**Background**

Hobby flyers and holiday travellers want a camera quadcopter that folds into a small bag. We need a foldable GPS camera drone for the mass market, ready to fly. Its 2.4 GHz transmitter and its charger already exist: three lithium cells in series, 11.1 V nominal, 12.6 V and 1.5 A at the charger.

We are a plastics moulder with hand assembly. Moulded parts get no machining afterwards, and our presses run without hand-loaded inserts.

**Goals**

- Hover for 0.28 h (17 minutes) on one charge.
- Film forward and downward: the pilot tilts the view from level to 45° down in flight.
- Hold position by GPS, and near the ground by a downward-looking sensor.
- Fold and unfold by hand, without tools. Each arm stays in place at both ends of its travel.
- Change the battery by hand. It must not go in upside down.

**Constraints**

- Volume: 30,000 a year.
- Folded size, propellers fitted: at most 200 × 130 × 85 mm.
- Take-off mass: at most 350 g. It carries only its own camera.
- Thrust: allow for 2.5 N at each rotor.
- Handling: 16 N by hand on the end of an arm, against its stop; 16 N downward on a motor; 5 N by hand on a landing leg.
- Drifting landing: 10 N sideways on one foot.
- Use: outdoors in dry weather, 0 to 40 °C, landing on grass and paving.
- A damaged propeller must be replaceable by the owner with one small key.
- Factory cost: aim for 55 US dollars with battery, without transmitter and charger.

The designer's answer:

**What the brief fixes first**

1. **Energy.** I estimate 53 W in a hover. For 0.28 h that is 14.8 Wh, or 1.34 Ah at 11.1 V. Three 1.5 Ah pouch cells give 16.7 Wh and weigh 108 g. They set the body: a pack 40 mm wide, 24 mm high and 83.5 mm long, lying low along the middle.

2. **Thrust.** The estimated mass is 310 g, so the craft weighs 3.0 N. A 107 mm propeller should hover at about 10,500 rpm. At 17,000 rpm lift grows by (17/10.5)², to 2.6 times the weight.

**Folding four arms into 130 mm**

3. **Two levels.** Rigid arms are out: with blades turning, the open craft covers 305 × 258 mm. Four folding arms at one height would lie side by side. With a 52 mm body, and a 10.6 mm beam and a 22.8 mm pod on each side of it, that makes 119 mm before any gaps; on two levels the pods span 106 mm. So the front arms sit low, with undersides 27.3 mm above the floor, and the rear arms high, at 46.3 mm. The rear arms swing forward 108° over the front hinges; the front arms then swing back 121°, passing 3 mm under the rear hinge shelves.

4. **Folding blades.** One-piece propellers laid exactly along the arms would make the package 196 mm long, with only 4 mm to spare. Blades on pins fold to one side of the hub, and it comes to about 180 × 115 × 77 mm. In flight, spin opens them.

5. **Legs.** The front legs are fixed and hollow, and hold the Wi-Fi aerials. A rear leg left down would strike the open front arm as the rear arm swings in, so it folds first, 90° inward under its pod.

**A hinge that only a spring holds**

6. **Detent.** A locking button on each arm adds parts and a step for the user. Instead, a spring presses an acetal cam into notches on a moulded nylon post. The notches lie 9° past each stop, so the cam stays on its ramp and keeps pushing the arm home. The spring gives 24 N at rest and 31 N on the crest. I estimate release at 0.12 to 0.21 N·m, about 2 N at the pod. The motor's peak reaction, 0.028 N·m, can't start it, but a drifting landing can.

7. **Stops.** A heel on the front arm meets the body when open. A peg in an arc slot makes the other stops.

**Arms that carry wires and twist**

8. **Closed box.** Each ABS arm is a channel, 10.6 mm wide, 11 mm high and 1.1 mm thick, open below for moulding and wiring. A sideways 10 N at a rear foot, 52 mm below the arm's middle, twists it with 0.52 N·m. An open channel has about 13 mm⁴ of torsion constant: 520 × 1.1 / 13 = 44 MPa of shear, well above the 25 MPa or so at which ABS yields in shear. So five ribs on each wall key into notches in a screwed cover, and the two work as a box. A carbon tube would be stiffer, but needs cutting and joints, against the cost aim.

9. **Bending.** With 16 N on a front motor, the channel 14 mm from the hinge sees 16 × 68.5 = 1,096 N·mm. With I about 350 mm⁴ that is 21 MPa, the cover ignored.

**Rotors and power**

10. **Motors.** I buy 1406 outrunners of 2,000 rpm/V, which drive the propellers directly. They give 4.8 mN·m per ampere. Hover takes about 2 A of motor current, or 0.0095 N·m; 17,000 rpm takes 2.6 times that, 0.025 N·m, against 0.028 N·m at 6 A, which the motor gives in short bursts. Each shaft runs in two 2 × 5 × 2.5 mm ball bearings, 7.7 mm between centres.

11. **Current path.** Four motors at 6 A draw 24 A; 20C cells give 30 A. The pack has only a fuse in this path, so no electronic protector can cut power in the air. The charger's current passes a protector with a thermistor on the top cell.

12. **Hubs and blades.** Both are glass-filled nylon. Bars mark clockwise blades, upper hubs and arms, and rings the others. One M1.6 socket screw holds each propeller. Liquid thread locker would need a fresh drop at every refit, so the screw carries a dry nylon locking patch.

**A camera that tilts, without a gimbal**

13. A stabilised gimbal needs two or three more motors and their control, which the cost aim rules out. A 2 g servo turns the head through a 16-tooth pinion and a sector with five teeth of a 28-tooth gear. It gives 0.02 × 1.75 = 0.035 N·m. Even 7 g at 20 mm loads it with only 0.0014 N·m. Greased O-rings on the pins take up play and damp the head.

**Body, boards and air**

14. **Shells.** A main body carries the hinges and boards on a deck above the battery. A lower body holds the pack and latches, a belly cover closes the video electronics, and a white top shell closes the rest. At this volume all of it is injection moulded, with walls of 1.1 to 1.2 mm.

15. **Boards.** The motor controllers sit on the rear deck. The flight board stands ahead on four silicone grommets. GPS and compass lie in the nose, 50 mm ahead of the controllers' board. Air enters through the belly and leaves by vents in the tail; dry-weather use allows the openings.

**How the pieces are made**

- ABS mouldings: shells, arms, covers, legs, latches, button, camera parts, battery tray and lid. Slides form side windows, barbs and pin bores; screw holes are cored.
- PA6 mouldings: hinge wedges and plates, for tough posts.
- PA6-GF30 mouldings: blades, hubs and pod caps.
- Acetal mouldings: detent cams and pinion. Tinted PC: nose strip.
- Coiled stainless springs; a blanked aluminium heat spreader; etched and reflowed FR4 boards.
- Bought: motors, servo, cells, camera, radio and GPS modules, connectors, pins, O-rings and screws.

**Wires**

- Three motor and two lamp wires run through each arm, round the spring barrel and out through a gap low in the knuckle. Front arms add an aerial lead.
- Silicone beads hold the soldered ends. Plugs of eight, six, four and three ways can't be swapped.

**Order of assembly**

1. Glue the nose strip into the main body and screw the battery plug under the deck.
2. Build the front arms with motor, lamp, cover and leg. Load spring, cam and wedge, and screw them to the body.
3. Build the camera on its bracket and screw it into the front wall.
4. Fit latches and belly modules to the lower body. Screw this on, then the belly cover.
5. Fit controllers, flight board and GPS.
6. Fit the rear arms with their hinge plates; solder and bead the wires.
7. Clip on the top shell and screw its nose from below.
8. Fit the propellers by their marks.
9. Solder the cells to their board on the bench, lower the stack into its tray and weld the lid. Slide the battery in.

For service, two screws and two clips free the top, and four screws free the belly cover.

**Check against the brief**

- Folded size: met, about 180 × 115 × 77 mm with propellers, against 200 × 130 × 85 mm.
- Mass: 310 g by estimate, under 350 g; to be weighed.
- Hover: 16.65 / 53 = 0.31 h from a full charge, so 0.28 h leaves about a tenth; to be tested, also at 0 °C, where the cells give less. If that uses up the tenth, they must be larger.
- Tilt 0 to 45°: the head's joint has this range. The O-rings' drag has still to be measured against the servo's 0.035 N·m.
- GPS and near-ground holding: modules fitted; to be tested in flight.
- Folding by hand and holding at both ends: provided, save in a drifting landing (below); release force to be tested.
- Battery: met. Two finger latches free it, and 2.1 mm bevels on its lower edges, matched in the mouth's corners, refuse it upside down.
- Charger and transmitter: the pack suits the charger's voltage and current; whether the charger's plug fits the pack's blade socket must be asked of the buyer; the radio link, through a 2.4 GHz receiver on the flight board, is to be tested.
- Thrust, handling and landing loads, save those that fold an arm or leg: to be tested, the knuckles first. I estimate that a rear pod twists 14° under the 10 N landing, at under 30 MPa. How much of that is shear, which ABS bears only to about 25 MPa, must be worked out at the notches and the knuckle; above that, their walls must be thicker.
- Landing and leg loads that fold: missed. A push of about 2 N in the folding direction closes an arm, and 2.5 N inward at the foot folds a rear leg, so a drifting landing from that side can fold either; the brief asks for 10 N, and 5 N by hand on a leg. Each open arm and each lowered rear leg needs a lock that a finger releases, at the price of more parts and a step for the user. At 10 N on the foot an arm's lock must hold about 0.9 N·m, and a rear leg's 10 × 0.044 = 0.44 N·m. Still to be worked out are where each lock fits beside its hinge, how a finger reaches it, and how it clears the folded parts.
- Propeller change with one key: met. A 1.5 mm key undoes and refits the hub screw, whose dry patch locks it with nothing added. The patch wears with use, so a new screw is packed with each spare propeller.
- 30,000 a year: served by moulding. No later machining or loaded inserts: met.
- Dry use at 0 to 40 °C: heat to be tested; the vents are not rainproof.
- Grass and paving: to be tested. The belly stands 11.5 mm up, but the camera's lower edge only about 7 mm when it looks 45° down. The flight board's program must level it for landing, which lifts that edge to about 17 mm.
- Cost: not costed; parts, assembly time and tooling have to be priced against the 55 dollars before release. Moulded arms, shared legs and covers, and the single tilt servo serve it.

Trade-offs I accept: the film is not stabilised. The centre of mass lies about 6 mm behind the rotors' middle, so the rear pair carries 54%. The craft is above 250 g, where many countries ask more of the pilot. And 33 moulded designs are a lot of tooling.

**Arms that give way on landing**

The model that follows doesn't have the finger locks yet. They hold up its release: an arm that folds with the motors running can bring a front propeller's blades against a rear arm.

design.py (build123d, millimetres) builds the pieces and their assembly, and ends with product, the parts list, where each made piece names the folder of its shop programs. Its other words: bodies: what moves as one, the first standing still; joins: how the copies of a body hold; joints: a tree, each at 0 in the pose drawn; stops: copies that meet at the end of a range; couples: gears, screws, belts and cables; followers: pushed along until they touch; springs: their two ends; cables: drawn only; order: each copy with the way it comes from, and how far; show: about six seconds of the product at work; limbs: a latch, tab or flap that bends as part of its piece; yearly: how many are made in a year; spec: the ratings, loads, sizes and flows of such a product; drives: what moves each axis; tools: tool points with their payload; balances: it walks, flies, swims or balances. Part 1 of 3:

FILE: design.py
"""Folding GPS camera quadcopter. The nose points to -y, and +x is the craft's left side."""

import math
from functools import cache

from build123d import *


# ---- Mouldings and screws
WALL, THIN, DRAFT, LEAST_DRAFT = 1.2, 1.1, 0.8, 0.55
SMALL, SHELL, HINGE = 1.4, 1.7, 2.2  # thread-forming screws
PILOT = {SMALL: 1.1, SHELL: 1.35, HINGE: 1.75}
SLIP = 0.15  # a plain steel pin in a cored hole, shut in at both ends
CLEAR = {SMALL: 1.6, SHELL: 1.9, HINGE: 2.4}
LEAD_IN, MARK = 0.3, 0.2  # chamfers on posts and bores; the depth of the marks that pair blade, hub and arm

# ---- Body: heights over the floor
BELLY, KEEL, CHINE, SEAM, CHIN, RIM = 11.5, 17.2, 25.5, 37.6, 43.5, 57.5
FLOOR = KEEL + WALL
ROOF, DECK = 43.2, 44.4  # the deck over the battery
SHELF_LOW, SHELF = 41.3, 46.3
WAIST, TAIL = 26.2, 52
# Half outlines of the hull: front corner, flank, flank's end, rear corner
HULL = [(KEEL, [(17.5, -43.8), (23.3, -34), (23.3, 47), (21.5, 50)]),
        (CHINE, [(19.3, -46.2), (25.7, -36), (25.7, 47.5), (22.7, 51.5)]),
        (CHIN, [(22.3, -51.4), (26, -42), (26, 47.8), (23, 51.8)]),
        (RIM, [(22.5, -51.6), (WAIST, -42.2), (WAIST, 48), (23.2, TAIL)])]
# The nose: height, tip, corner, cheek
NOSE = [(CHIN, -68, (25.6, -61.7), (26.8, -44)), (49.5, -72.4, (26.9, -65.8), (27.9, -44.8)), (RIM, -75.4, (27.7, -68.5), (28.9, -45.3))]
STRIP_HALF, STRIP_LOW, STRIP_HIGH = 12.2, 49.3, 55.8
# The lower body's edge seen from the side (y, z)
SEAM_LINE = [(-27.5, 10), (-27, 24.9), (-19.5, 24.9), (-17, SEAM), (26, SEAM), (30, SHELF_LOW), (60, SHELF_LOW)]
SHELF_PLAN = [(24.9, 26.8), (35.8, 29.2), (37.6, 31.3), (37.6, 44), (33.5, 49.3), (22.5, 50.8), (22.5, 33)]
RECESS_PLAN = [(27, 28.6), (21.4, 39), (21.4, 60), (40, 60), (40, 28.6)]  # over the shelf, for the rear knuckle
BAY_HALF, WIRE_GAP = 20.3, (41.5, 46.5)
VENTS, VENT_W, VENT_Z = (1.8, 5.4, 9), 2.3, (46.5, 55.5)  # the cooling air leaves at the tail
CLIP_X, CLIP_Y, CLIP_Z, CLIP_W, CLIP_BARB = 13.5, TAIL - WALL - 0.2, 48.7, 2.8, 0.5  # the top shell's two clips in the tail
CLIP_ROOM = 0.15  # over each barb, so that it drops into its window before the shell seats
NOSE_SCREW, NOSE_JOINT, NOSE_BOSS_D, NOSE_CUP = (20.3, -57), 52, 3.7, 1  # the top shell's bosses stand in cups, which keep its clips home
BODY_SCREWS, HEAD_ROOM = [(22.4, -12), (22.3, 31)], 3.6  # the rear heads pass the hinge shelves to seat on the deck
BELLY_SCREWS = [(11.5, -35), (11.5, 38)]
BELLY_PLAN = [(15, -41), (18, -39.8), (18, -25.5), (15.6, -23), (15.6, 24), (18, 26.5), (18, 43.5), (15, 45)]
FEET = [(-39.3, -26.2, -37.5, -27.7), (27, 43, 29.5, 40.8)]  # front and rear y at the root, then at the sole
FOOT_X, FOOT_T = 17.6, 3

# ---- Top shell: y, height of the crown, its drop 30 mm to the side
CROWN = [(-79, 59.7, 0.3), (-62, 62.4, 2.2), (-44, 64.5, 4.3), (-24, 65.8, 6.2), (-4, 66.3, 6.8), (16, 66.2, 6.6), (36, 65, 5), (56, 62.3, 2.6)]
SPINE = [(8.9, -42), (8.3, 16), (17, 33), (15, 46)]
SPINE_RISE = [-0.6, -0.6, -0.5, 0.35, 0.45, 0.45, 0.4, 0.3]  # over each row of the crown: it grows out of the nose
PANEL_LINE = [(22.8, -44.6), (16.5, -36), (16.3, 15.7), (21, 22.5), (24.3, 22)]
WING = [(22, 27.3), (35.5, 34.5), (35.5, 48.6), (29.5, 53.5), (15, 53.5), (15, 33)]
WING_TOP = [(18.7, 37), (20, 38.2), (20.3, 50.5), (19.5, 51.3), (17, 51.3), (17, 37)]
TAIL_BAND, TAIL_BAND_RISE = (17, 47.4, 52.2), 1  # half width, from y to y
BUTTON_AT, WELL_D, BUTTON_D, BUTTON_TRAVEL = (0, -25), 11.6, 6, 0.25
WELL_FLOOR, BUTTON_TOP = 61, 63.5
SHELL_LIPS, BUTTON_FOAM = [(-36, -27), (3, 29.5)], 0.7  # lips inside the rim, from y to y; a 1 mm foam ring as squeezed
BUTTON_FLANGE = WELL_FLOOR - 1.4 - BUTTON_FOAM

# ---- Arms: hinge axis, direction when open, length, height of the underside, fold, knuckle radius,
# the stop peg's place, how far its slot runs past the open end where a heel stops the arm instead, and how deep the post stands in the body
FRONT = dict(pivot=(32.5, -26), angle=-37.5, length=82.5, z=27.3, fold=121, knuckle=7.6, peg=270, past=2, foot=0)
REAR = dict(pivot=(30, 42), angle=25.5, length=76.5, z=SHELF, fold=108, knuckle=8.3, peg=205, past=0, foot=0.7)
ARM_H, ARM_HALF = 11, 5.3
POD_R, POD_TOP, POD_LOW = 11.4, 9.2, -2.8
COLLAR_Z, COLLAR_STEP = 7.6, 0.5  # the step round the top of a rear pod
SEAT, SEAT_T, RECESS_D = 6.2, 1.4, 19.2
CAP_R, CAP_SCREW_Y = 10.1, 7.7
LEG_RIBS, LEG_VENTS, LEG_VENT_HALF = (0, 145, -145), (-5.6, -2.8, 0), 3  # the ribs that a front leg stands on (degrees) and the slots in its flange
COVER_SCREW, LED_BACK, LED_AHEAD = 17, 25, 4.6  # screw from the hinge, LED board's screw from the rotor, LED from that screw
CUP_TOP, LED_BOARD = 2.4, (13, 6.4, 0.8)
# Ribs on both walls of an arm key into notches in its cover's rims, so that the two take a leg's twist as a closed box
SHEAR_RIB, SHEAR_PLAY, COVER_RIM, COVER_RIM_T = (2, 0.8), 0.1, 2.2, 1  # a rib's width and height off the wall, the play on each flank; a rim's height and thickness
SHEAR_RIBS, RIB_FROM, RIB_BACK = 5, 12, 14.5  # ribs on a wall: their number, the first from the hinge, the last from the rotor
# The hinge: a nylon post with the notches, and a spring under an acetal cam that slides on two keys in a barrel
POST_D, SPIGOT_D, BARREL_D, SPRING_BORE, CAM_BORE = 4.4, 8.25, 10.4, 7, 8.5
CAM_D, CAM_KEY_W, CAM_KEY_R, CAM_PLAY, CAM_LEAD_IN = 8.2, 1.6, 5.1, 0.2, 0.2
CAM_Z, CAM_T, CAM_FLOOR, LOBE_H = 7.4, 2, 6.4, 1
LOBE_AT, LOBE_TOP, LOBE_RAMP = 100, 26, 31  # degrees; the ramps rise at 30 degrees
DETENT_LEAD = 9  # each notch lies this far past its stop, so the cam stays on its ramp and holds the arm there without play
CAM_LIFT = LOBE_H * DETENT_LEAD / LOBE_RAMP
# 24 N at rest and 31 N on the crest. With the keys' and the knuckle's friction the arm lets go at 0.12 N m (friction 0.2) to 0.21 (0.35)
SPRING = dict(wire=0.9, outer=6.6, active_coils=3, free_length=8.6, fitted_length=CAM_Z - THIN)
PEG_IN, PEG_ARC, PEG_DEEP = 5.35, 45, 2.7
WEDGE = [(26, -36.3), (35.8, -33.2), (39.6, -29.8), (36.8, -19), (26, -19)]
HEEL = [(-5, -2.5), (-6.74, -4.6), (-6.74, -9.3), (-5.6, -9.9), (3.4, -6.7), (0, 0)]  # from the front hinge, along x and y
WEDGE_LOW, WEDGE_TOP = 38.5, 40.6
WEDGE_SCREW, WEDGE_SEAT, TONGUE_X = (21.4, -30.8), 37.5, 18.9
POCKET_Y, LUG_LOW = (-33.7, -20.3), 24.9
# The plate that carries a rear hinge's post, under the top shell's shoulder
PLATE_PLAN = [(19, 33.6), (22.6, 33.6), (31, 37.6), (32.8, 39.6), (32.8, 44.4), (31, 46.4), (21.5, 50.8), (16.6, 50.8), (16.6, 47), (19, 45)]
PLATE_T, PLATE_SCREWS = 1.4, [(21, 35.6), (18.6, 48.7)]
# The rear leg, from the rotor's axis and the arm's underside
LEG_PIN, LEG_PIN_D, LEG_PIN_L, LEG_W, LEG_IN, LEG_OUT = (9, -2), 2, 10, 9.6, 7, 13.6
KNUCKLE_W, KNUCKLE_PLAY, EYE_R, CAP_CHANNEL = 5.6, 0.1, 2.1, 5.1  # its knuckle turns between two cheeks of the cap
# A tongue of the cap drops its nose behind a ridge on the knuckle, down and folded. Lifting it takes 14 N, which is 0.11 N m, or 2.5 N at the foot
TONGUE_ROOT, TONGUE_W, TONGUE_Z, TONGUE_T = -2.8, 3.8, 2.3, (2, 1.1)
CATCH_X, CATCH_Z, CATCH_TIP, RIDGE_R = 8.7, 1.55, 0.6, 4.25  # the nose's flanks stand at 45 degrees
BRIDGE_END = LEG_PIN[0] - RIDGE_R - 0.45

# ---- Motor 1406 and propeller, from the motor's seat
CAN_D, STATOR_D, STATOR_H, SHAFT_D, MOTOR_PCD = 18, 14, 6, 2, 12
BASE_T, CAN_Z, BAND_Z, BELL_Z, MOTOR_H = 2.7, 3, 11, 14.8, 16.6
HUB_L, HUB_W, HUB_LOW_T, HUB_GAP, HUB_TOP_T = 19.6, 8.6, 2.4, 3.2, 2.6
KEY_D, KEY_AF, KEY_H = 5, 4, 1.1  # the bell's driving boss
HUB_BLOCK, MARK_SPAN, MARK_W = (3.8, 7.8), 5.4, 0.5  # two bars mark what turns clockwise, a ring what turns the other way
SPINS = [-1, 1, 1, -1]  # anticlockwise seen from above: front left, front right, rear left, rear right
BLADE_PIN, BLADE_PIN_D, BLADE_PIN_L, EYE_D, EYE_T = 5.5, 2, 6, 6.6, 3
# Blade: distance from its pin, leading and trailing edge (y, z), thickness
BLADE = [(1.5, (2.7, 0), (-2.7, 0), 2.2), (3.5, (3.3, 0.2), (-3, -0.1), 2.1), (5.5, (4.1, 0.6), (-4.4, -1.1), 1.9), (7.5, (4.9, 1), (-6.5, -2.8), 1.7),
         (9.5, (5.5, 1.2), (-8.1, -4.1), 1.5), (22.5, (5.1, 1.2), (-7.2, -3.3), 1.4), (35.5, (4.4, 1.1), (-5.9, -2.3), 1.2), (48, (3.7, 1), (-4.6, -1.3), 1.1)]
WIDEST = 4  # the row at which the blade's root has spread to its full chord
CAMBER, LAND = 0.04, 0.6  # edges left blunt
PROP_ANGLES = [43, -17, -41, 44]  # front left, front right, rear left, rear right

# ---- Camera
TILT_AXIS, TILT_NOW, TILT_RANGE = (-46, 28), 10, 45
TRUNNION_D, TRUNNION_SEAT, KNURL_D = 2, 1.98, 2.16  # the knurl, not the core, holds the pin
TRUNNION_L, TRUNNION_END, KNURL_L = 10, 10.2, 4
RING_CORD, RING_SEAT = 1, 4.95  # a greased O-ring on each pin, squeezed by a sixth, takes up the head's play and damps it
FLEX_X, FLEX_Z, FLEX_W, FLEX_T = -1.3, -5.5, 6.6, 0.3  # the camera's 21-way flex tail of 0.3 pitch
RING_SEAT_D = TRUNNION_D + 2 * RING_CORD + 0.3
HEAD_W, HEAD_H, HEAD_CHAMFER, HEAD_DROP = 20.4, 15, 3.6, 3.8
HEAD_BACK, HEAD_SEAM, HEAD_FACE, NECK_HALF, NECK_R = 9.5, 16.5, 18, 5.5, 3.5
LENS_D, BEZEL_SEAT = 7, HEAD_SEAM + 0.2
GASKET_D, GASKET_T, GASKET_GAP = 10, 2, 1.4  # a foam ring round the lens, and the gap that squeezes it
MODULE, SECTOR_TEETH, PINION_TEETH, GEAR_X = 0.5, 28, 16, (2.6, 5.5)
SERVO_Y = TILT_AXIS[0] + MODULE * (SECTOR_TEETH + PINION_TEETH) / 2
SERVO_EAR_X, SERVO_SCREWS = -6, (SERVO_Y - 5.8, SERVO_Y + 13.6)
TUB_HALF, TUB_LOW, TUB_HIGH, TUB_BACK = 16.2, 22.3, 36.5, -42.8
BRACKET_SCREW, BRACKET_SEAT = (13, 40), -52.4
# Two ribs under the tub's roof stop a head that is pushed up, while its gears are still in mesh
TILT_STOP, STOP_RIB_X, STOP_LAND = 7, 1.4, (2.2, 4.1)  # degrees over level; where the neck lands, ahead of the axis

# ---- Battery, its latches and its plug
PACK_HALF, PACK_Y, PACK_Z, PACK_WALL = 20, (-19, 56.5), (18.8, 42.8), 1
PACK_KEY, PACK_NOSE = 2.1, 1.5  # its lower edges are bevelled like the mouth, which refuses it upside down; its nose has a lead-in
GRIP_HALF, GRIP_END, GRIP_RIBS, GRIP_RIB = 12.4, 64.5, (58.3, 60.8, 63.3), (0.9, 1.1)  # the ribbed tail that it is pulled by
STOP_HALF, STOP_T, SILL_Y, LINTEL_Y = 15, 1.4, 50, 51.82  # lips below and above bear on the ends of floor and deck, and spare the plug
CELL, CELL_Y, TAPE = (35, 65, 6.5), -10.2, 0.1  # 653565 pouch; the stack has 2.2 over it, of which it can swell into 1.8, or 9%
CELL_PITCH, PACK_FLOOR = CELL[2] + TAPE, PACK_Z[0] + PACK_WALL
PACK_BOARD, PACK_BOARD_Y, NTC_PADS = (35, 21, 1), -12.4, [(-0.4, 3.4), (1.4, 3.4)]
LATCH_PIVOT, LATCH_SWING, LATCH_Z = (22.8, 12.6), 8, (28.4, 34.4)
LATCH_SPRING = dict(wire=0.5, outer=4.5, active_coils=3.5, free_length=6.8, fitted_length=4.9)  # 4.6 N: a finger starts it with 3.2 N and frees it with 4.5
LATCH_SPRING_AT, GUIDE_X, HOOK_Y, HOOK_X = (22, 32.4), 21.3, 3.2, 19.2
REST_TAB, PLUG_GAP = (15, 18.2), 0.3
PLUG_SCREW, PLUG_Z = (10.5, -22.7), 38.4

# ---- Boards and modules: size, middle, screws
ESC_SIZE, ESC_AT, ESC_HOLES = (37, 44, 1.2), (0, 24, 47.5), (15.5, 18.5)
FLIGHT_SIZE, FLIGHT_AT, FLIGHT_HOLES = (40, 40, 1), (0, -17.5, 54), [(16, -5), (16, 16)]
CORNER, SMALL_CORNER, ESC_HOLE_D, VOLTS = 1.5, 0.5, 2, 11.1
# Wire pads and JST SH sockets, from the middle of their boards
MOTOR_PAD_X, MOTOR_PAD_Y, LAMP_PAD_Y, BATTERY_PAD = 16.9, (5.8, 9.4, 13), (1.7, 3.6), (4, -19)
LED_PADS, CELL_PAD_X = (4.9, 1.7), 12.5
SOCKETS = {"ESC": (8, (0, 0), 0), "drives": (8, (0, 16.4), 180), "GPS": (6, (-4, -16.4), 0), "video": (4, (7.5, -16.4), 0), "servo": (3, (-14, -16.4), 0)}
DRIVE_LOOM = ["VBAT", "GND", "SPEED4", "SPEED3", "SPEED2", "SPEED1", "FRONT", "REAR"]
DAMPER_NECK, DAMPER_FLANGE, SLEEVE_D, SLEEVE_RIM = 3.5, 1.3, 2.4, 0.3
GPS_AT, GPS_SCREW = (0, -58.5, 50.5), 12
VIDEO_Y, VIDEO_SCREWS, FLOW_Y, FLOW_SCREW, MODULE_Z = -2, [(10, -20), (-10, 16)], 28, 8, 15.3


# ---- Sketch and feature helpers
def tan(degrees):
    return math.tan(math.radians(degrees))


def polar(r, degrees):
    return (r * math.cos(math.radians(degrees)), r * math.sin(math.radians(degrees)))


def both(half):
    """A closed outline from its half at +x."""
    return [*half, *[(-x, y) for x, y in reversed(half) if x]]


def pairs(*spots):
    return [(side * x, y) for x, y in spots for side in (1, -1)]


def rect(a0, a1, b0, b1):
    return [(a0, b0), (a1, b0), (a1, b1), (a0, b1)]


def flip(points, side):
    return [(side * x, y) for x, y in points]


def spot(point, level, axis):
    """A sketch point in space: sketches across x are (y, z), across y (x, z), across z (x, y)."""
    a, b = point
    return Vector({"x": (level, a, b), "y": (a, level, b), "z": (a, b, level)}[axis])


def inset(points, by):
    """The outline with each side moved inward."""
    ring = [Vector(*p) for p in points]
    way = math.copysign(1, sum(a.cross(b).Z for a, b in zip(ring, ring[1:] + ring[:1])))
    normals = [Vector(0, 0, way).cross((b - a).normalized()) for a, b in zip(ring, ring[1:] + ring[:1])]
    return [tuple(p + (m + n) * (by / (1 + m.dot(n))))[:2] for p, m, n in zip(ring, normals[-1:] + normals, normals)]


def ruled(levels, axis="z"):
    """A straight loft through (level, outline) rows, whose flat sides are true planes."""
    rings = [[spot(p, level, axis) for p in points] for level, points in levels]
    faces = [Face(Wire.make_polygon(ring)) for ring in (rings[0], rings[-1])]
    for low, high in zip(rings, rings[1:]):
        for a, b, c, d in zip(low, low[1:] + low[:1], high[1:] + high[:1], high):
            flat = abs((b - a).cross(d - a).normalized().dot(c - a)) < 1e-8
            faces.append(Face(Wire.make_polygon([a, b, c, d])) if flat else Face.make_surface_from_curves(Edge.make_line(a, b), Edge.make_line(d, c)))
    return Solid(Shell(faces)).fix()


def prism(points, start, end, draft=DRAFT, axis="z"):
    """The outline at start, narrowing by the draft toward end."""
    return ruled([(start, points), (end, inset(points, abs(end - start) * tan(draft)))], axis)


def cone(at, d, start, end, draft=DRAFT, axis="z"):
    """Diameter d at start, narrowing by the draft toward end."""
    a, b = spot(at, start, axis), spot(at, end, axis)
    plane, h = Plane(a, z_dir=b - a), abs(end - start)
    return Solid.make_cone(d / 2, d / 2 - h * tan(draft), h, plane) if draft else Solid.make_cylinder(d / 2, h, plane)


def pad(points, start, end, draft=DRAFT, axis="z"):
    add(prism(points, start, end, draft, axis))


def pocket(points, start, end, draft=DRAFT, axis="z"):
    add(prism(points, start, end, draft, axis), mode=Mode.SUBTRACT)


def bosses(spots, d, tip, root, draft=DRAFT, axis="z"):
    """Round bosses, d across at the tip."""
    add([cone(at, d, tip, root, -draft, axis) for at in spots])


def holes(spots, d, start, end, draft=0, axis="z"):
    add([cone(at, d, start, end, draft, axis) for at in spots], mode=Mode.SUBTRACT)


def pilots(spots, screw, start, end, axis="z"):
    """Cored holes for thread-forming screws."""
    holes(spots, PILOT[screw] + abs(end - start) * tan(LEAST_DRAFT), start, end, LEAST_DRAFT, axis)


def sector(r0, r1, a0, a1, z0, z1, at=(0, 0)):
    """Part of a ring about z, from angle a0 to a1."""
    side = Face(Wire.make_polygon([(r0, 0, z0), (r1, 0, z0), (r1, 0, z1), (r0, 0, z1)]))
    return Pos(*at) * Rot(0, 0, a0) * Solid.revolve(side, a1 - a0, Axis.Z)


def turned(profile, at=(0, 0)):
    """An (r, z) outline revolved about z."""
    return Pos(*at) * Solid.revolve(Face(Wire.make_polygon([(r, 0, z) for r, z in profile])), 360, Axis.Z)


def bowed(z, tip, half):
    """A level outline with a round nose: an arc through the tip between the first points of its two halves."""
    ring = [(x, y, z) for x, y in both(half)]
    return Wire([*Wire.make_polygon(ring, close=False).edges(), Edge.make_three_point_arc(ring[-1], (0, tip, z), ring[0])])


def mirrored(shape, plane=Plane.YZ):
    with BuildPart() as twin:
        add(shape)
        mirror(about=plane, mode=Mode.REPLACE)
    return twin.part


# ---- Body
@cache
def hull(wall=0):
    """The body behind the nose; with a wall, the room in it."""
    rows = [(z, inset(both(half), wall)) for z, half in HULL]
    if wall:
        rows[0] = (KEEL + wall, inset(both(HULL[0][1]), 0.75 * wall))
        rows[-1] = (RIM + 1, rows[-1][1])
    return ruled(rows)


@cache
def nose(wall=0):
    """The nose; with a wall, the room in it."""
    steps = zip(NOSE, (wall, 0.4 * wall, 0.8 * wall), (0.85 * wall, wall, wall), (0.4 * wall, wall, 0.9 * wall))
    return Solid.make_loft([bowed(z + dz, tip + dy, [(cx - dx, cy + 0.7 * dy), (kx - dx, ky - 0.4 * wall), (23.5 - 1.3 * wall, -39.3)])
                            for (z, tip, (cx, cy), (kx, ky)), dz, dx, dy in steps])


def front_wall(z):
    """y of the sloping wall under the nose."""
    (z0, ((_, y0), *_)), (z1, ((_, y1), *_)) = HULL[1:3]
    return y0 + (z - z0) * (y1 - y0) / (z1 - z0)


def under_seam(gap):
    return prism(inset([*SEAM_LINE, (60, 10)], gap), -40, 40, 0, "x")


def strip_window(more):
    with BuildSketch(Plane.XZ.offset(60)) as window:
        with Locations((0, (STRIP_LOW + STRIP_HIGH) / 2)):
            RectangleRounded(2 * (STRIP_HALF + more), STRIP_HIGH - STRIP_LOW + 2 * more, 1.3 + more)
    return Solid.extrude(window.sketch.face(), (0, -20, 0))


def tail_openings():
    """The vents, and the windows that the top shell's clips catch in."""
    rows = [*[(x, VENT_W, VENT_Z[1]) for x in VENTS], (CLIP_X, CLIP_W + 0.6, CLIP_Z + CLIP_ROOM)]
    return [rect(side * x - wide / 2, side * x + wide / 2, VENT_Z[0], top) for x, wide, top in rows for side in (1, -1)]


def make_main_body():
    lug_x, lug_y = FRONT["pivot"]
    with BuildPart() as body:
        add([hull(), nose()])
        for side in (1, -1):  # the rail that the folded rear arm lies over, the frame of the front pocket and the pillar over it
            pad([(-19, 43.9), (28, 43.9), (28, 45.7), (-18.5, 45.7)], side * 25.4, side * 26.9, 8, "x")
            pad([(-39, 28), (-36.9, 26.6), (-36.9, 47.8), (-39.8, 47.8)], side * 23.3, side * 26.7, 4, "x")
            pad(rect(-40.7, -33.1, 46.1, RIM - 0.1), side * 25.4, side * 26.45, 8, "x")
        add([hull(WALL), nose(WALL)], mode=Mode.SUBTRACT)
        for side in (1, -1):  # the skirt under the deck is drafted the other way
            pad(rect(side * 24.45, side * 25.5, -16.8, 47.3), ROOF, SEAM)
        add(under_seam(0), mode=Mode.SUBTRACT)
        # Deck, with a way up for the front wires at each side and for the battery leads
        pad(both([(19.3, -26), (19.3, -16.8), (25.4, -16.8), (25.4, 47.5), (22.6, 51.2)]), ROOF, DECK, 0)
        pocket(rect(-6, 6, -27, -18), ROOF - 1, DECK + 1, 0)
        pocket(rect(-BAY_HALF - 0.4, BAY_HALF + 0.4, 45, 55), SHELF_LOW - 1, ROOF, 0)
        pocket([(LINTEL_Y - 0.7, ROOF - 0.1), (LINTEL_Y + 0.5, ROOF - 0.1), (LINTEL_Y + 0.5, ROOF + 1.1)], -BAY_HALF, BAY_HALF, 0, "x")  # lead-in
        for side in (1, -1):
            # Rear hinge: a shelf, and a recess for the knuckle with a gap for its wires
            pad(flip([(25.5, 28.6), (20.1, 38.5), (20.1, 51.3), (22.6, 51.3), (25.5, 47.5)], side), DECK, RIM)
            pocket(flip(RECESS_PLAN, side), RIM + 0.1, SHELF, LEAST_DRAFT)
            pad(flip(SHELF_PLAN, side), SHELF, ROOF)
            pad(flip([(25.2, 29.5), *inset(SHELF_PLAN, 0.05)[1:5], (25.2, 50.3)], side), ROOF, SHELF_LOW)
            pocket(flip([(26.4, 31), (35.2, 30.6), (36.3, 31.8), (36.3, 43.5), (32.8, 48), (26.4, 48.8)], side), SHELF_LOW, SHELF - 1.8)
            pocket(rect(side * 19, side * 22.3, *WIRE_GAP), RIM + 0.1, SHELF, LEAST_DRAFT)
            # Front hinge: a pillar for the wedge, braced to the walls, and a pocket with a lug under it
            px, py = WEDGE_SCREW
            braces = [[(px + 0.6, py + 0.5), (px - 0.6, py - 0.5), (25.2, -36.4), (26.4, -35.4)], rect(px - 0.9, px + 0.2, py, -51)]
            add([solid & hull(WALL / 2) for solid in (cone((side * px, py), 4.4, WEDGE_SEAT, FLOOR - 0.2, -LEAST_DRAFT),
                                                      *[prism(flip(brace, side), WEDGE_SEAT - 0.2, FLOOR - 0.2, -LEAST_DRAFT) for brace in braces])])
            pocket(rect(*POCKET_Y, FRONT["z"], WEDGE_TOP + 0.1), side * 24, side * 27, 0, "x")
            pad(rect(side * 24.6, side * lug_x, lug_y - 5.5, lug_y + 5.5), FRONT["z"], LUG_LOW, 0)
            add(prism(rect(side * px, side * 26, py - 1.3, py + 1.3), FLOOR, FRONT["z"]) & hull(WALL / 2))
            # Tab over the latch, with its upper bearing
            pad(rect(side * 24.5, side * 25.8, 9.7, 15.5), SEAM + 0.5, LATCH_Z[1] + 0.2)
            pad(rect(side * 21, side * 25.3, LATCH_PIVOT[1] - 1.9, LATCH_PIVOT[1] + 1.9), ROOF, LATCH_Z[1] + 0.2)
            # Blocks for the camera bracket's screws
            x = side * BRACKET_SCREW[0]
            add(ruled([(z, rect(x - half, x + half, front_wall(z) + 0.5, -47 + half)) for z, half in ((TUB_HIGH + 0.2, 2), (42, 1.9))]))
        bosses(pairs(FRONT["pivot"]), 11, LUG_LOW, FRONT["z"], 0)
        pilots(pairs(WEDGE_SCREW), HINGE, WEDGE_SEAT, WEDGE_SEAT - 7.8)
        holes(pairs(WEDGE_SCREW), 2.2, KEEL, WEDGE_SEAT - 9, DRAFT)  # cored from below
        holes(pairs(FRONT["pivot"], REAR["pivot"]), CLEAR[HINGE], LUG_LOW, SHELF)
        holes(pairs(REAR["pivot"]), POST_D - 0.1, SHELF, SHELF - REAR["foot"])
        holes(pairs(LATCH_PIVOT), 2, LATCH_Z[1], LATCH_Z[1] + 2.4)
        # Windows for the nose strip and the camera
        add(strip_window(0), mode=Mode.SUBTRACT)
        pocket(rect(-TUB_HALF - 0.2, TUB_HALF + 0.2, TUB_LOW - 0.2, TUB_HIGH + 0.2), -54, -42, 0, "y")
        holes(pairs(BRACKET_SCREW), PILOT[SMALL], -52, -45.9, axis="y")
        # Vents and the clips' windows in the tail, and the way down to the belly
        for opening in tail_openings():
            pocket(opening, 50, 53, 0, "y")
        pocket(rect(-8.6, 8.6, -40, -29.5), KEEL - 1, FLOOR + 1, 0)
        # Bosses for the top shell, hinge plates, boards, plug and belly cover
        bosses(pairs(*PLATE_SCREWS), 3.6, RIM, DECK - 0.1, LEAST_DRAFT)
        pilots(pairs(*PLATE_SCREWS), SHELL, RIM, RIM - 7.5)
        esc = pairs(*[(ESC_HOLES[0], ESC_AT[1] + way * ESC_HOLES[1]) for way in (1, -1)])
        flight = pairs(*[(x, FLIGHT_AT[1] + y) for x, y in FLIGHT_HOLES])
        gps = pairs((GPS_SCREW, GPS_AT[1]))
        for spots, top, foot, deep in ((esc, ESC_AT[2], DECK, ESC_AT[2] - ROOF), (flight, FLIGHT_AT[2] - DAMPER_FLANGE, DECK, 5.4), (gps, GPS_AT[2], CHIN + WALL, 4.8)):
            bosses(spots, 3.6, top, foot - 0.1)
            pilots(spots, SHELL, top, top - deep)
        bosses(pairs(NOSE_SCREW), 6, NOSE_JOINT + NOSE_CUP, CHIN + WALL - 0.1)
        holes(pairs(NOSE_SCREW), NOSE_BOSS_D + 0.15, NOSE_JOINT, NOSE_JOINT + NOSE_CUP, -3)
        holes(pairs(NOSE_SCREW), 3.8, CHIN, NOSE_JOINT - WALL, DRAFT)
        holes(pairs(NOSE_SCREW), CLEAR[SHELL], CHIN, NOSE_JOINT)
        bosses(pairs(PLUG_SCREW), 3.6, ROOF + 5, DECK - 0.1)
        pilots(pairs(PLUG_SCREW), SHELL, ROOF, ROOF + 4.1)
        bosses(pairs(BELLY_SCREWS[0]), 3.6, BELLY + THIN, KEEL + 0.1)
        pilots(pairs(BELLY_SCREWS[0]), SHELL, BELLY, KEEL + 0.3)
        holes(pairs(*BODY_SCREWS), CLEAR[SHELL], ROOF, DECK)
        holes(pairs(BODY_SCREWS[1]), HEAD_ROOM, DECK, RIM, -LEAST_DRAFT)
    return body.part


def make_nose_strip():
    with BuildPart() as strip:
        add(nose() & strip_window(-0.1))
        add(nose(WALL) & strip_window(1))  # flange
        add(nose(2 * WALL), mode=Mode.SUBTRACT)
    return strip.part


def make_lower_body():
    (y, z), seat = LATCH_SPRING_AT, LATCH_SPRING["outer"] / 2 + 0.05
    with BuildPart() as body:
        add(hull())
        add(hull(WALL), mode=Mode.SUBTRACT)
        add(under_seam(0.1), mode=Mode.INTERSECT)
        # The battery's mouth with its keyed lower corners, and the sill's face
        pocket(both([(BAY_HALF - PACK_KEY - 0.2, FLOOR), (BAY_HALF, FLOOR + PACK_KEY + 0.2), (BAY_HALF + 0.4, ROOF)]), 45, 55, 0, "y")
        pocket(rect(-STOP_HALF - 1, STOP_HALF + 1, SILL_Y, 55), KEEL - 1, FLOOR, 0)
        for side in (1, -1):
            # Sunk side panel, and the latch's opening in it
            pocket([(-1, 26), (37, 26), (42, 39), (42, 42), (-1, 42)], side * 25.6, side * 27, -30, "x")
            pocket([(2.7, 27.1), (9.5, 27.1), (9.6, 28.2), (24.2, 28.2), (24.3, 27.1), (28.7, 27.1), (28.9, 42), (2.5, 42)], side * 24, side * 27, 0, "x")
            # Guide walls beside the battery, ramped runners under it, the latch's lower bearing and its spring's braced cradle
            for y0, y1, top in ((-12, -1, 34), (16.5, 30.5, 35.2)):
                pad(rect(side * (BAY_HALF - 0.1), side * (GUIDE_X + 0.13), y0, y1), FLOOR - 0.1, top, LEAST_DRAFT)
            pad([(-19, FLOOR - 0.1), (SILL_Y - 0.5, FLOOR - 0.1), (SILL_Y - 5, PACK_Z[0]), (-19, PACK_Z[0])], side * 12, side * 13, 0, "x")
            pad(rect(side * 20.8, side * 24.5, LATCH_PIVOT[1] - 1.9, LATCH_PIVOT[1] + 1.9), 24, LATCH_Z[0] - 0.2)
            pad(rect(side * 20.7, side * 22.9, LATCH_PIVOT[1] - 2, LATCH_PIVOT[1] + 2), FLOOR - 0.1, 24)
            add(ruled([(FLOOR, rect(side * 22, side * 23, LATCH_PIVOT[1] - 1.95, LATCH_PIVOT[1] + 1.95)), (24, rect(side * 22, side * 24.6, LATCH_PIVOT[1] - 1.9, LATCH_PIVOT[1] + 1.9))]))
            pad(rect(side * 21, side * 22.3, y - seat - 1.1, y + seat + 1.1), FLOOR - 0.1, z, LEAST_DRAFT)
            add(prism(rect(side * 22, side * 26, y - 0.55, y + 0.55), FLOOR - 0.1, 26.6, LEAST_DRAFT) & hull(WALL / 2))
            pocket([(y + a, z + b) for a, b in both([(0.45 * seat, -seat), (seat, -0.45 * seat), (seat + 0.05, 1)])], side * GUIDE_X, side * 23, 0, "x")
        bosses(pairs(*BODY_SCREWS), 3.4, ROOF, FLOOR - 0.1, LEAST_DRAFT)
        add([prism(rect(x, math.copysign(26, x), y - 1.2, y + 1.2), FLOOR - 0.1, SEAM - 0.1, LEAST_DRAFT) & hull(WALL / 2) for x, y in pairs(*BODY_SCREWS)])
        pilots(pairs(*BODY_SCREWS), SHELL, ROOF, ROOF - 5.6)
        holes(pairs(LATCH_PIVOT), 2, LATCH_Z[0], LATCH_Z[0] - 2.4)
        # Bosses under the floor for the belly cover and its two modules
        bosses(pairs(BELLY_SCREWS[1]), 3.6, BELLY + THIN, KEEL + 0.1)
        pilots(pairs(BELLY_SCREWS[1]), SHELL, BELLY, KEEL + 0.3)
        modules = [*VIDEO_SCREWS, *pairs((FLOW_SCREW, FLOW_Y))]
        bosses(modules, 3.2, MODULE_Z, KEEL + 0.1)
        bosses(modules, 3.2, PACK_Z[0] - 0.1, FLOOR - 0.1)
        pilots(modules, SMALL, MODULE_Z, PACK_Z[0])
    return body.part


def make_belly_cover():
    plan = both(BELLY_PLAN)
    with BuildPart() as cover:
        pad(plan, KEEL, BELLY, 2)
        for side in (1, -1):
            for root0, root1, sole0, sole1 in FEET:
                add(ruled([(0, rect(side * (FOOT_X - FOOT_T + 0.3), side * (FOOT_X - 0.4), sole0, sole1)), (BELLY, rect(side * (FOOT_X - FOOT_T), side * FOOT_X, root0, root1))]))
        chamfer(cover.edges().group_by(Axis.Z)[0], 0.4)
        pocket(inset(plan, THIN), KEEL, BELLY + THIN, 2)
        holes(pairs(*BELLY_SCREWS), CLEAR[SHELL], BELLY, KEEL)
        holes([(0, FLOW_Y)], 6, BELLY, KEEL)  # the flow camera's eye
        # Louvres bare the heat spreader to the outside air; the slots ahead of it let air up through the floor to the boards
        with BuildSketch(Plane.XY.offset(BELLY)):
            with Locations((0, VIDEO_Y)), GridLocations(0, 4.8, 1, 6):
                SlotOverall(23, 3.4)
            with Locations((0, -31.5)), GridLocations(0, 3.8, 1, 4):
                SlotOverall(16, 2.5)
        extrude(amount=THIN, mode=Mode.SUBTRACT)
    return cover.part


@cache
def crown(wall=0, spine=False):
    """All that lies under the top shell's arched crown, its inner face or its raised spine."""
    rows = []
    for (y, z, drop), rise in zip(CROWN, SPINE_RISE):
        lower = -rise if spine else wall
        left, right, edge = (-32, y, z - lower - drop * (32 / 30) ** 2), (32, y, z - lower - drop * (32 / 30) ** 2), RIM - 8 - lower
        rows.append(Wire([Edge.make_three_point_arc(left, (0, y, z - lower), right), *Wire.make_polygon([right, (32, y, edge), (-32, y, edge), left], close=False).edges()]))
    return Solid.make_loft(rows)


@cache
def skirt(wall=0):
    """The top shell's rim band and the bevels above it; with a wall, the room in them."""
    _, tip, corner, cheek = NOSE[-1]
    rows = [(RIM, tip, [corner, cheek, (WAIST, -42.3), (WAIST, 35), (21, TAIL + 0.6)]),
            (59.2, tip + 0.3, [(27.5, -68.2), (28.7, -45.4), (25.9, -42.2), (25.9, 35), (20.8, TAIL + 0.3)]),
            (68, -72, [(24.5, -65), (24.5, -48), (13.5, -39), (13.5, 33), (12, 45.5)])]
    return Solid.make_loft([bowed(z - 0.6 * wall, y + wall, inset(both(half), wall)[:len(half)]) for z, y, half in rows], ruled=True)


def wing(side, wall=0):
    """The shoulder over a rear hinge; with a wall, the room in it."""
    rows = [(RIM - wall, inset(WING, 0.8 * wall)), (59.3 - 0.8 * wall, inset(WING, 0.3 + 0.8 * wall)), (64 - 1.1 * wall, inset(WING_TOP, 0.3 * wall))]
    return ruled([(z, flip(points, side)) for z, points in rows])


def peg_span(arm):
    return arm["peg"] - PEG_ARC / 2, arm["peg"] + PEG_ARC / 2


def hinge_post(arm, top):
    """What hangs from the plate over a knuckle, in the arm's own frame: spigot with the cam's notches, post and stop peg."""
    face, foot, r = CAM_Z + CAM_T + CAM_LIFT, -arm["foot"], POST_D / 2 - 0.1
    with BuildPart() as post:
        add(turned([(0, face), (SPIGOT_D / 2 - 0.2, face), (SPIGOT_D / 2, face + 0.2), (SPIGOT_D / 2, top), (0, top)]))
        add(lobes(face, LOBE_AT + arm["fold"] + DETENT_LEAD - 180, LOBE_AT - DETENT_LEAD), mode=Mode.SUBTRACT)
        add(turned([(0, foot), (r - LEAD_IN, foot), (r, foot + LEAD_IN), (r + 0.11, ARM_H), (0, ARM_H)]))
        pilots([(0, 0)], HINGE, foot, 9.5)
        add(sector(PEG_IN, arm["knuckle"] - 0.15, *peg_span(arm), ARM_H - PEG_DEEP, top))
        add(sector(SPIGOT_D / 2 - 0.5, PEG_IN + 0.5, *peg_span(arm), ARM_H + 0.2, top))
    return post.part


def lobes(z, first=0, last=0):
    """A detent cam's two lobes with their radial ramps; or the notches that they leave when turned from the first angle to the last."""
    def level(half):
        return [polar(1.5, first - half), polar(7, first - half), polar(7, (first + last) / 2), polar(7, last + half), polar(1.5, last + half)]

    lobe = ruled([(z, level(LOBE_TOP / 2 + LOBE_RAMP)), (z + LOBE_H, level(LOBE_TOP / 2))])
    return [lobe, Rot(0, 0, 180) * lobe]


def hand(arm, side):
    """1 where the arm folds anticlockwise seen from above."""
    return side if arm is FRONT else -side


def root(arm, side):
    """An arm's own frame: its origin on the hinge axis at the underside, x toward the rotor."""
    x, y = arm["pivot"]
    return Location((side * x, y, arm["z"]), (0, 0, arm["angle"] if side > 0 else 180 - arm["angle"]))


def handed(shape, arm, side):
    return root(arm, side) * (shape if hand(arm, side) > 0 else shape.mirror(Plane.XZ))


def tail_band(wall=0):
    """The raised band across the tail; with a wall, the room in it."""
    half, y0, y1 = TAIL_BAND
    return Pos(0, 0, TAIL_BAND_RISE) * crown(wall) & prism(inset(rect(-half, half, y0, y1), 0.9 * wall), RIM - wall + 0.5, 67, 3)


@cache
def shell_outside():
    with BuildPart() as outside:
        add(crown() & skirt())
        add(crown(spine=True) & prism(both(SPINE), 60, 68, 12))
        add([wing(1), wing(-1), tail_band()])
    return outside.part


def make_top_shell():
    lip, clip = WAIST - WALL - 0.1, CLIP_Y
    with BuildPart() as room:
        add(crown(WALL) & skirt(WALL))
        add([wing(1, WALL), wing(-1, WALL), tail_band(WALL)])
        # The button's well, bosses, and the roots of the locating lips and the clips
        add(turned([(0, WELL_FLOOR - 1.4), (5, WELL_FLOOR - 1.4), (WELL_D / 2 + 1.3, 66), (0, 66)], BUTTON_AT), mode=Mode.SUBTRACT)
        holes(pairs(NOSE_SCREW), 3.8, RIM - 1, 66, -DRAFT)
        for side in (1, -1):
            for span in SHELL_LIPS:
                pocket(rect(side * (lip - WALL), side * 27, *span), RIM - 1, 66, -DRAFT)
            pocket(rect(side * CLIP_X - CLIP_W / 2 - 0.1, side * CLIP_X + CLIP_W / 2 + 0.1, clip - 1.15, TAIL), RIM - 1, 66, -DRAFT)
    with BuildPart() as shell:
        add(shell_outside())
        add(room.part, mode=Mode.SUBTRACT)
        for side in (1, -1):
            for span in SHELL_LIPS:
                pad(rect(side * (lip - WALL), side * lip, *span), RIM + 0.1, RIM - 1.6, 3)
            barb = [(clip - 1.1, RIM + 0.1), (clip - 0.9, CLIP_Z - 2), (clip - 0.2, CLIP_Z - 2), (clip + CLIP_BARB + 0.1, CLIP_Z - 0.4), (clip + CLIP_BARB + 0.1, CLIP_Z), (clip, CLIP_Z), (clip, RIM + 0.1)]
            add(prism(barb, -20, 20, 0, "x") & prism(rect(side * CLIP_X - CLIP_W / 2, side * CLIP_X + CLIP_W / 2, 45, 55), RIM + 0.2, VENT_Z[0], LEAST_DRAFT))
        bosses(pairs(NOSE_SCREW), NOSE_BOSS_D, NOSE_JOINT, RIM + 0.1)
        pilots(pairs(NOSE_SCREW), SHELL, NOSE_JOINT, NOSE_JOINT + 8)  # cored up to the wall, so that the top doesn't sink
        add(turned([(0, WELL_FLOOR), (3.9, WELL_FLOOR), (4.9, 62.8), (WELL_D / 2 - 0.3, 65), (WELL_D / 2 + 0.6, 67), (0, 67)], BUTTON_AT), mode=Mode.SUBTRACT)
        holes([BUTTON_AT], BUTTON_D + 0.4, RIM, 62)
        for side in (1, -1):  # panel lines
            line = flip(PANEL_LINE, side)
            band = [*inset(line, 0.25), *reversed(inset(line, -0.25))]
            add(prism(band, 58, 68, 0) - Pos(0, 0, -0.25) * (crown() & skirt()), mode=Mode.SUBTRACT)
    return shell.part


def make_power_button():
    top, flange, r = BUTTON_TOP, BUTTON_FLANGE, BUTTON_D / 2
    with BuildPart() as button:  # cored round its stem
        with BuildSketch(Plane.XZ):
            Polygon((0, flange - 1.2), (0.9, flange - 1.2), (0.96, top - 1.2), (r - 1.1, top - 1.2), (r - 1, flange - 1), (4.2, flange - 1), (4.2, flange),
                    (r, flange), (r - 0.06, top - 0.5), (r - 0.56, top), (0, top), align=None)
        revolve(axis=Axis.Z)
    return button.part


def make_button_ring():
    with BuildPart() as ring:  # sticks to shell and button, and takes up the play over the switch, too softly to press it
        add(turned([(BUTTON_D / 2 + 0.2, 0), (4.2, 0), (4.2, BUTTON_FOAM), (BUTTON_D / 2 + 0.2, BUTTON_FOAM)]))
    return ring.part


def make_left_wedge():
    with BuildPart() as wedge:
        pad(WEDGE, WEDGE_LOW, WEDGE_TOP, 5)
        fillet(wedge.edges().filter_by(lambda e: e.center().X > 30 and WEDGE_LOW < e.center().Z - 0.1 < WEDGE_TOP - 0.2), 1)
        # The tongue fills the pocket's top and is screwed to the pillar
        pad(rect(TONGUE_X, 23.9, POCKET_Y[0] + 0.15, -28.3), WEDGE_LOW, WEDGE_SEAT, 2)
        pad([(26.5, POCKET_Y[0] + 0.15), (TONGUE_X, POCKET_Y[0] + 0.15), (TONGUE_X, -28.3), (24.7, -28.3), (24.7, POCKET_Y[1] - 0.15), (26.5, POCKET_Y[1] - 0.15)], WEDGE_LOW, WEDGE_TOP, 0)
        holes([WEDGE_SCREW], CLEAR[HINGE], WEDGE_SEAT, WEDGE_TOP)
        add(handed(hinge_post(FRONT, ARM_H + 0.8), FRONT, 1))
    return wedge.part


def make_right_wedge():
    return mirrored(make_left_wedge())


def make_left_hinge_plate():
    """It closes the rear hinge, so that the arm is screwed fast and tried before the top shell goes on."""
    with BuildPart() as plate:
        pad(PLATE_PLAN, RIM, RIM + PLATE_T, 2)
        pocket([(29.6, RIM + PLATE_T), (35, RIM + 0.3), (35, RIM + 2), (29.6, RIM + 2)], 30, 55, 0, "y")  # it follows the shoulder's slope
        add(handed(hinge_post(REAR, RIM + 0.4 - SHELF), REAR, 1))
        pad(rect(20.1, 21.2, WIRE_GAP[0] + 0.1, WIRE_GAP[1] - 0.1), RIM + 0.1, RIM - 2, 3)  # a key, which also shuts the wires in
        holes(PLATE_SCREWS, CLEAR[SHELL], RIM, RIM + PLATE_T)
    return plate.part


def make_right_hinge_plate():
    return mirrored(make_left_hinge_plate())


def make_left_latch():
    (px, py), (low, high), (y, z) = LATCH_PIVOT, LATCH_Z, LATCH_SPRING_AT
    seat = GUIDE_X + LATCH_SPRING["fitted_length"]
    with BuildPart() as latch:
        pad([(8, low), (25, low), (25, 37), (17.2, 37), (16.2, 36), (16.2, high), (8, high)], 25.2, 27.4, 3, "x")
        pad([(HOOK_Y, 27.5), (8.9, 27.5), (8.9, 36.9), (6.3, 36.9), (HOOK_Y, 33.6)], 25.2, 28.4, 8, "x")
        pad([(24.7, 27.5), (27, 27.5), (28, 28.5), (28, 36), (27, 37), (24.7, 37)], 25.2, 28.4, 8, "x")
        for k in range(7):
            pad(rect(10.3 + 2 * k, 11.4 + 2 * k, low + 0.5, high - 0.4), 27.3, 27.9, 10, "x")
        # Pivot, hook, spring peg and the tab that rests on the wall
        bosses([LATCH_PIVOT], 1.8, low - 2, high + 2, 0)
        bosses([LATCH_PIVOT], 3.2, low, high, 0)
        pad(rect(py - 1.6, py + 1.6, low, high), px, 25.3, 0, "x")
        add(ruled([(HOOK_X, rect(HOOK_Y + 0.1, HOOK_Y + 0.9, 29.1, 32.9)), (21, rect(HOOK_Y + 0.07, 6.2, 29.07, 32.93)), (25.2, rect(HOOK_Y, 6.3, 29, 33))], "x"))
        holes([(y, z)], LATCH_SPRING["outer"] + 0.4, 25.1, seat, axis="x")
        bosses([(y, z)], 3.1, 22.82, seat + 0.1, LEAST_DRAFT, "x")
        pad(rect(*REST_TAB, low, low + 2.2), 25.3, 23.1, 0, "x")
        pad(rect(*REST_TAB, 26.5, low + 2.2), 24.5, 23.1, 0, "x")
    return latch.part


def make_right_latch():
    return mirrored(make_left_latch())


# ---- Arms, drawn as they fold anticlockwise
def beam_rows(arm):
    """Along the arm: x, half width, underside, top, and the width and height of the bevel on its upper edges."""
    end = arm["length"]
    if arm is FRONT:
        return [(3, 6.4, 0, ARM_H, 0.3, 0.3), (9, ARM_HALF, 0, ARM_H, 0.3, 0.3), (end - 24, ARM_HALF, 0, ARM_H, 0.3, 0.3), (end - 19, ARM_HALF, POD_LOW, ARM_H, 0.3, 0.3),
                (end - 16, 5.5, POD_LOW, ARM_H, 0.3, 0.3), (end - 11.5, 6.2, POD_LOW, 9.1, 0.4, 0.4), (end - 7.5, 7.8, POD_LOW, 8.9, 0.6, 0.6)]
    return [(3, 7.2, 0, ARM_H, 0.3, 0.3), (8, 5.7, 0, ARM_H, 0.4, 0.6), (11, ARM_HALF, 0, ARM_H, 0.6, 1.1), (end - 22, ARM_HALF, 0, ARM_H, 1.5, 3.8),
            (end - 14.5, 5.7, -1.1, ARM_H, 2, 4.3), (end - 11.5, 6.3, POD_LOW, 9.1, 1.8, 2.5), (end - 7.5, 7.8, POD_LOW, 8.9, 1.2, 1.6)]


def beam_section(half, low, top, wide, high):
    return both([(half - low * tan(DRAFT), low), (half - (top - high) * tan(DRAFT), top - high), (half - wide - top * tan(DRAFT), top)])


def spin_mark(spin, span, length):
    """Two bars across x for what turns clockwise, a ring for what turns anticlockwise."""
    with BuildSketch() as mark:
        if spin < 0:
            with GridLocations(span - MARK_W, 0, 2, 1):
                Rectangle(MARK_W, length)
        else:
            Circle(span / 2)
            Circle(span / 2 - MARK_W, mode=Mode.SUBTRACT)
    return mark.sketch


def shear_ribs(arm):
    """Where the ribs stand along the arm."""
    pitch = (arm["length"] - RIB_BACK - RIB_FROM) / (SHEAR_RIBS - 1)
    return [RIB_FROM + k * pitch for k in range(SHEAR_RIBS)]

def arm_body(arm, spin):
    end, r, rows = arm["length"], arm["knuckle"], beam_rows(arm)
    rotor, front = (end, 0), arm is FRONT
    groove = (13.5, end - 29, 2.9, 3) if front else (11, end - 25, 2.5, 1)  # from, to, half width, depth
    cap_seat = POD_LOW + 1.3 * front
    mark = Pos(groove[1] - 3.4, 0, ARM_H - groove[3]) * spin_mark(spin, 3, 3)
    with BuildPart() as pod:
        add(cone(rotor, 2 * POD_R, POD_LOW, POD_TOP if front else COLLAR_Z))
        if not front:
            chamfer(pod.edges().group_by(Axis.Z)[-1], 0.3)
            add(cone(rotor, 2 * (POD_R - 0.15 - COLLAR_STEP), COLLAR_Z, POD_TOP))
        fillet(pod.edges().group_by(Axis.Z)[-1], 1.2 if front else 0.7)
    with BuildPart() as part:
        add(ruled([(x, beam_section(*row)) for x, *row in rows], "x"))
        add(pod.part)
        add(cone((0, 0), 2 * r, 0, ARM_H))
        if front:  # the heel that meets the body when the arm is open
            heel = [Vector(x, y).rotate(Axis.Z, -arm["angle"]) for x, y in HEEL]
            pad([(p.X, p.Y) for p in heel], 0, ARM_H)
            holes([(1, -8.9)], 1.7, 0, ARM_H - 2, DRAFT)  # cored
        # Wire channel, open below, with the ribs that key into the cover
        ceiling = ARM_H - THIN
        channel = [(x, beam_section(half - THIN, -4, ceiling, *((0.3, 0.3) if front else (wide - 0.1, high - 0.1)))) for x, half, _, _, wide, high in rows[:5]]
        ribs = [prism(rect(x - SHEAR_RIB[0] / 2, x + SHEAR_RIB[0] / 2, side * (ARM_HALF - THIN - SHEAR_RIB[1]), side * ARM_HALF), 0, ARM_H, -LEAST_DRAFT)
                for x in shear_ribs(arm) for side in (1, -1)]
        add(ruled([*channel, (end - 11.2, beam_section(5, -4, 7.6, 0.3 if front else 1.4, 2))], "x").cut(*ribs), mode=Mode.SUBTRACT)
        pocket(rect(end - 12, end - 7, -4.95, 4.95), -4, SEAT - SEAT_T)
        holes([rotor], 2 * (POD_R - THIN), POD_LOW, SEAT - SEAT_T, DRAFT)
        pad(rect(groove[0] - THIN, groove[1] + THIN, -groove[2] - THIN - 0.5 * front, groove[2] + THIN + 0.5 * front), ceiling + 0.1, ceiling - groove[3])
        pocket(rect(groove[0], groove[1], -groove[2], groove[2]), ARM_H, ARM_H - groove[3], 12)
        extrude(mark, amount=MARK)
        # Motor seat: four M2 holes on the 12 mm circle of a 1406 motor, the shaft's clip, the leads
        holes([rotor], RECESS_D, POD_TOP, SEAT, DRAFT)
        holes([(end + x, y) for x, y in (polar(MOTOR_PCD / 2, 45 + 90 * k) for k in range(4))], 2.2, SEAT - SEAT_T, SEAT)
        holes([rotor], 5, SEAT - SEAT_T, SEAT)
        pocket(rect(end - 9.1, end - 5.4, -2, 2), SEAT - SEAT_T, SEAT, 0)
        # Knuckle: the wires' way out below and the stop slot above
        holes([(0, 0)], 2 * (r - 1), 0, ceiling, LEAST_DRAFT)
        add(sector(5.5, r + 1, 95, 230, 0, 5.4), mode=Mode.SUBTRACT)
        bosses([(0, 0)], BARREL_D - 0.2, 0, ARM_H - 0.5, LEAST_DRAFT)
        first, last = peg_span(arm)
        first, last, floor = first - arm["fold"], last + arm["past"], ARM_H - PEG_DEEP - 0.2
        # A deck under the slot runs out into the beam and takes the stop's load to both of its walls
        bosses([(0, 0)], 2 * r - 1, floor - THIN, ceiling + 0.1, 0)
        deck = [*((x, half, floor - THIN) for x, half, *_ in rows[:2]), (13, ARM_HALF, ceiling - 0.3)]
        add(ruled([(x, rect(0.55 - half, half - 0.55, low, ceiling + 0.05)) for x, half, low in deck], "x"))
        for y in (-2.4, 0, 2.4):  # cored, so that the top doesn't sink
            pocket(rect(BARREL_D / 2 + 0.1, 8.8, y - 0.7, y + 0.7), floor - THIN, ceiling, DRAFT)
        keyway = [Vector(p).rotate(Axis.Z, LOBE_AT) for p in both([(CAM_KEY_R + CAM_PLAY, -(CAM_KEY_W + CAM_PLAY) / 2), (CAM_KEY_R + CAM_PLAY, (CAM_KEY_W + CAM_PLAY) / 2)])]
        for turn in (LOBE_AT, LOBE_AT + 180):  # the keyways' floors
            add(Rot(0, 0, turn) * prism(rect(BARREL_D / 2 - 0.6, r - 0.7, -1.9, 1.9), floor - THIN + 0.1, CAM_FLOOR - 0.9))
        pocket([(p.X, p.Y) for p in keyway], CAM_FLOOR, ARM_H + 0.1, -LEAST_DRAFT)
        add(turned([(0, 0), (POST_D / 2, 0), (POST_D / 2, THIN - 0.2), (POST_D / 2 + 0.2, THIN), (SPRING_BORE / 2, THIN), (SPRING_BORE / 2 + 0.06, CAM_FLOOR), (CAM_BORE / 2 - 0.045, CAM_FLOOR),
                    (CAM_BORE / 2, ARM_H - LEAD_IN), (CAM_BORE / 2 + LEAD_IN, ARM_H), (0, ARM_H)]), mode=Mode.SUBTRACT)
        add(sector(PEG_IN - 0.15, r + 0.1, first, last, floor, ARM_H), mode=Mode.SUBTRACT)
        # Bosses for the cover and the cap
        for x, tip in ((COVER_SCREW, CUP_TOP), (end - LED_BACK, CUP_TOP + LED_BOARD[2])):
            bosses([(x, 0)], 3, tip, ceiling + 0.1 - groove[3] * (x < groove[1]))
            pilots([(x, 0)], SMALL, tip, 6.9)
        for side in (1, -1):
            bosses([(end, side * CAP_SCREW_Y)], 2.9, cap_seat, SEAT - SEAT_T + 0.1, LEAST_DRAFT)
            pad(rect(end - 0.6, end + 0.6, side * 8.5, side * 10.6), cap_seat, SEAT - SEAT_T + 0.1, -LEAST_DRAFT)
            pilots([(end, side * CAP_SCREW_Y)], SMALL, cap_seat, cap_seat + 4.6)
        if front:  # ribs on both sides of its screws take the leg's load to the motor seat
            rib = prism(rect(8.7, 10.6, -0.6, 0.6), cap_seat, SEAT - SEAT_T + 0.1, -LEAST_DRAFT)
            add([Pos(*rotor) * Rot(0, 0, turn) * rib for turn in LEG_RIBS])
        else:  # the leg swings through the pod's rim, whose edges keep its pin in
            pocket(rect(end + 5, end + 13, -LEG_PIN_L / 2 - 0.2, LEG_PIN_L / 2 + 0.2), POD_LOW, 0.2)
            pocket(rect(end + 9, end + 13, -KNUCKLE_W / 2 - 0.25, KNUCKLE_W / 2 + 0.25), 0, LEG_PIN[1] + RIDGE_R + 0.3)
    return part.part


def make_front_left_arm():
    return arm_body(FRONT, SPINS[0])


def make_front_right_arm():
    return mirrored(arm_body(FRONT, SPINS[1]), Plane.XZ)


def make_rear_right_arm():
    return arm_body(REAR, SPINS[3])


def make_rear_left_arm():
    return mirrored(arm_body(REAR, SPINS[2]), Plane.XZ)


def arm_cover(arm):
    end, half = arm["length"], ARM_HALF - THIN - 0.1
    screws = [(COVER_SCREW, 0), (end - LED_BACK, 0)]
    inner, foot = half - COVER_RIM_T, SHEAR_RIB[0] / 2 + SHEAR_PLAY
    neck = foot + (COVER_RIM - LEAD_IN) * tan(LEAST_DRAFT)
    notch = both([(foot, 0), (neck, COVER_RIM - LEAD_IN), (neck + LEAD_IN, COVER_RIM)])
    with BuildPart() as cover:
        pad(rect(7.5, end - 10.6, -half, half), 0, COVER_RIM, 0)
        pocket(rect(0, end, -inner, inner), THIN, COVER_RIM, 0)
        for side in (1, -1):  # notches in the rims, with a lead-in
            for x in shear_ribs(arm):
                pocket([(x + a, z) for a, z in notch], side * inner, side * ARM_HALF, 0, "y")
        bosses(screws, 4.8, CUP_TOP, THIN - 0.1, 0)
        holes(screws, 3, 0, CUP_TOP - THIN)
        holes(screws, CLEAR[SMALL], 0, CUP_TOP)
        holes([(end - LED_BACK + LED_AHEAD, 0)], 2.6, 0, THIN)
    return cover.part


def make_front_arm_cover():
    return arm_cover(FRONT)


def make_rear_arm_cover():
    return arm_cover(REAR)


def make_detent_cam():
    """Its keys lie in line with its lobes, so that it is right either way round; on the free spring they are already 1.3 into their ways."""
    bore = POST_D / 2 + 0.1
    with BuildPart() as cam:
        with BuildSketch():
            Circle(CAM_D / 2)
            Rectangle(2 * CAM_KEY_R, CAM_KEY_W)
        extrude(amount=CAM_T)
        chamfer(cam.faces().sort_by(Axis.Z)[0].edges(), CAM_LEAD_IN)
        add([lobe & cone((0, 0), CAM_D - 0.1, CAM_T, CAM_T + LOBE_H, 0) for lobe in lobes(CAM_T)])
        holes([(0, 0)], 2 * bore, 0, CAM_T + LOBE_H)
    return cam.part


def coil(spring):
    with BuildPart() as tube:
        with BuildSketch():
            Circle(spring["outer"] / 2)
            Circle(spring["outer"] / 2 - spring["wire"], mode=Mode.SUBTRACT)
        extrude(amount=spring["fitted_length"])
    return tube.part


def make_detent_spring():
    return coil(SPRING)


def make_latch_spring():
    return coil(LATCH_SPRING)


# ---- Legs, from the rotor's axis at the arm's underside
CAP_SCREWS = [(0, CAP_SCREW_Y), (0, -CAP_SCREW_Y)]


def rounded(x0, x1, wide, r, z):
    with BuildSketch(Plane.XY.offset(z)) as section:
        with Locations(((x0 + x1) / 2, 0)):
            RectangleRounded(x1 - x0, wide, r)
    return section.sketch.face()


def make_front_leg():
    top, sole = POD_LOW + 1.3, -FRONT["z"]
    outside = [rounded(5.2, 8.8, 7, 1.3, sole), rounded(3.3, 9.2, 9.4, 1.5, top - 2.4)]
    inside = [rounded(5.9, 7.9, 5.4, 0.5, sole + 6), rounded(4.3, 8.2, 7.4, 0.6, top)]
    with BuildPart() as leg:
        loft(outside)
        fillet(leg.edges().group_by(Axis.Z)[0], 0.7)
        bosses([(0, 0)], 2 * CAP_R, top - 2.4, top, 0)
        loft(inside, mode=Mode.SUBTRACT)  # room for the aerial
        pocket(rect(-8, 2.9, -LEG_VENT_HALF, LEG_VENT_HALF), top, top - 1.2, 0)
        for x in LEG_VENTS:  # the motor's cooling air leaves here
            pocket(rect(x - 0.75, x + 0.75, -LEG_VENT_HALF, LEG_VENT_HALF), top - 2.4, top - 1.2, 0)
        holes(CAP_SCREWS, 2.9, top - 2.4, top - THIN)
        holes(CAP_SCREWS, CLEAR[SMALL], top - 2.4, top)
    return leg.part
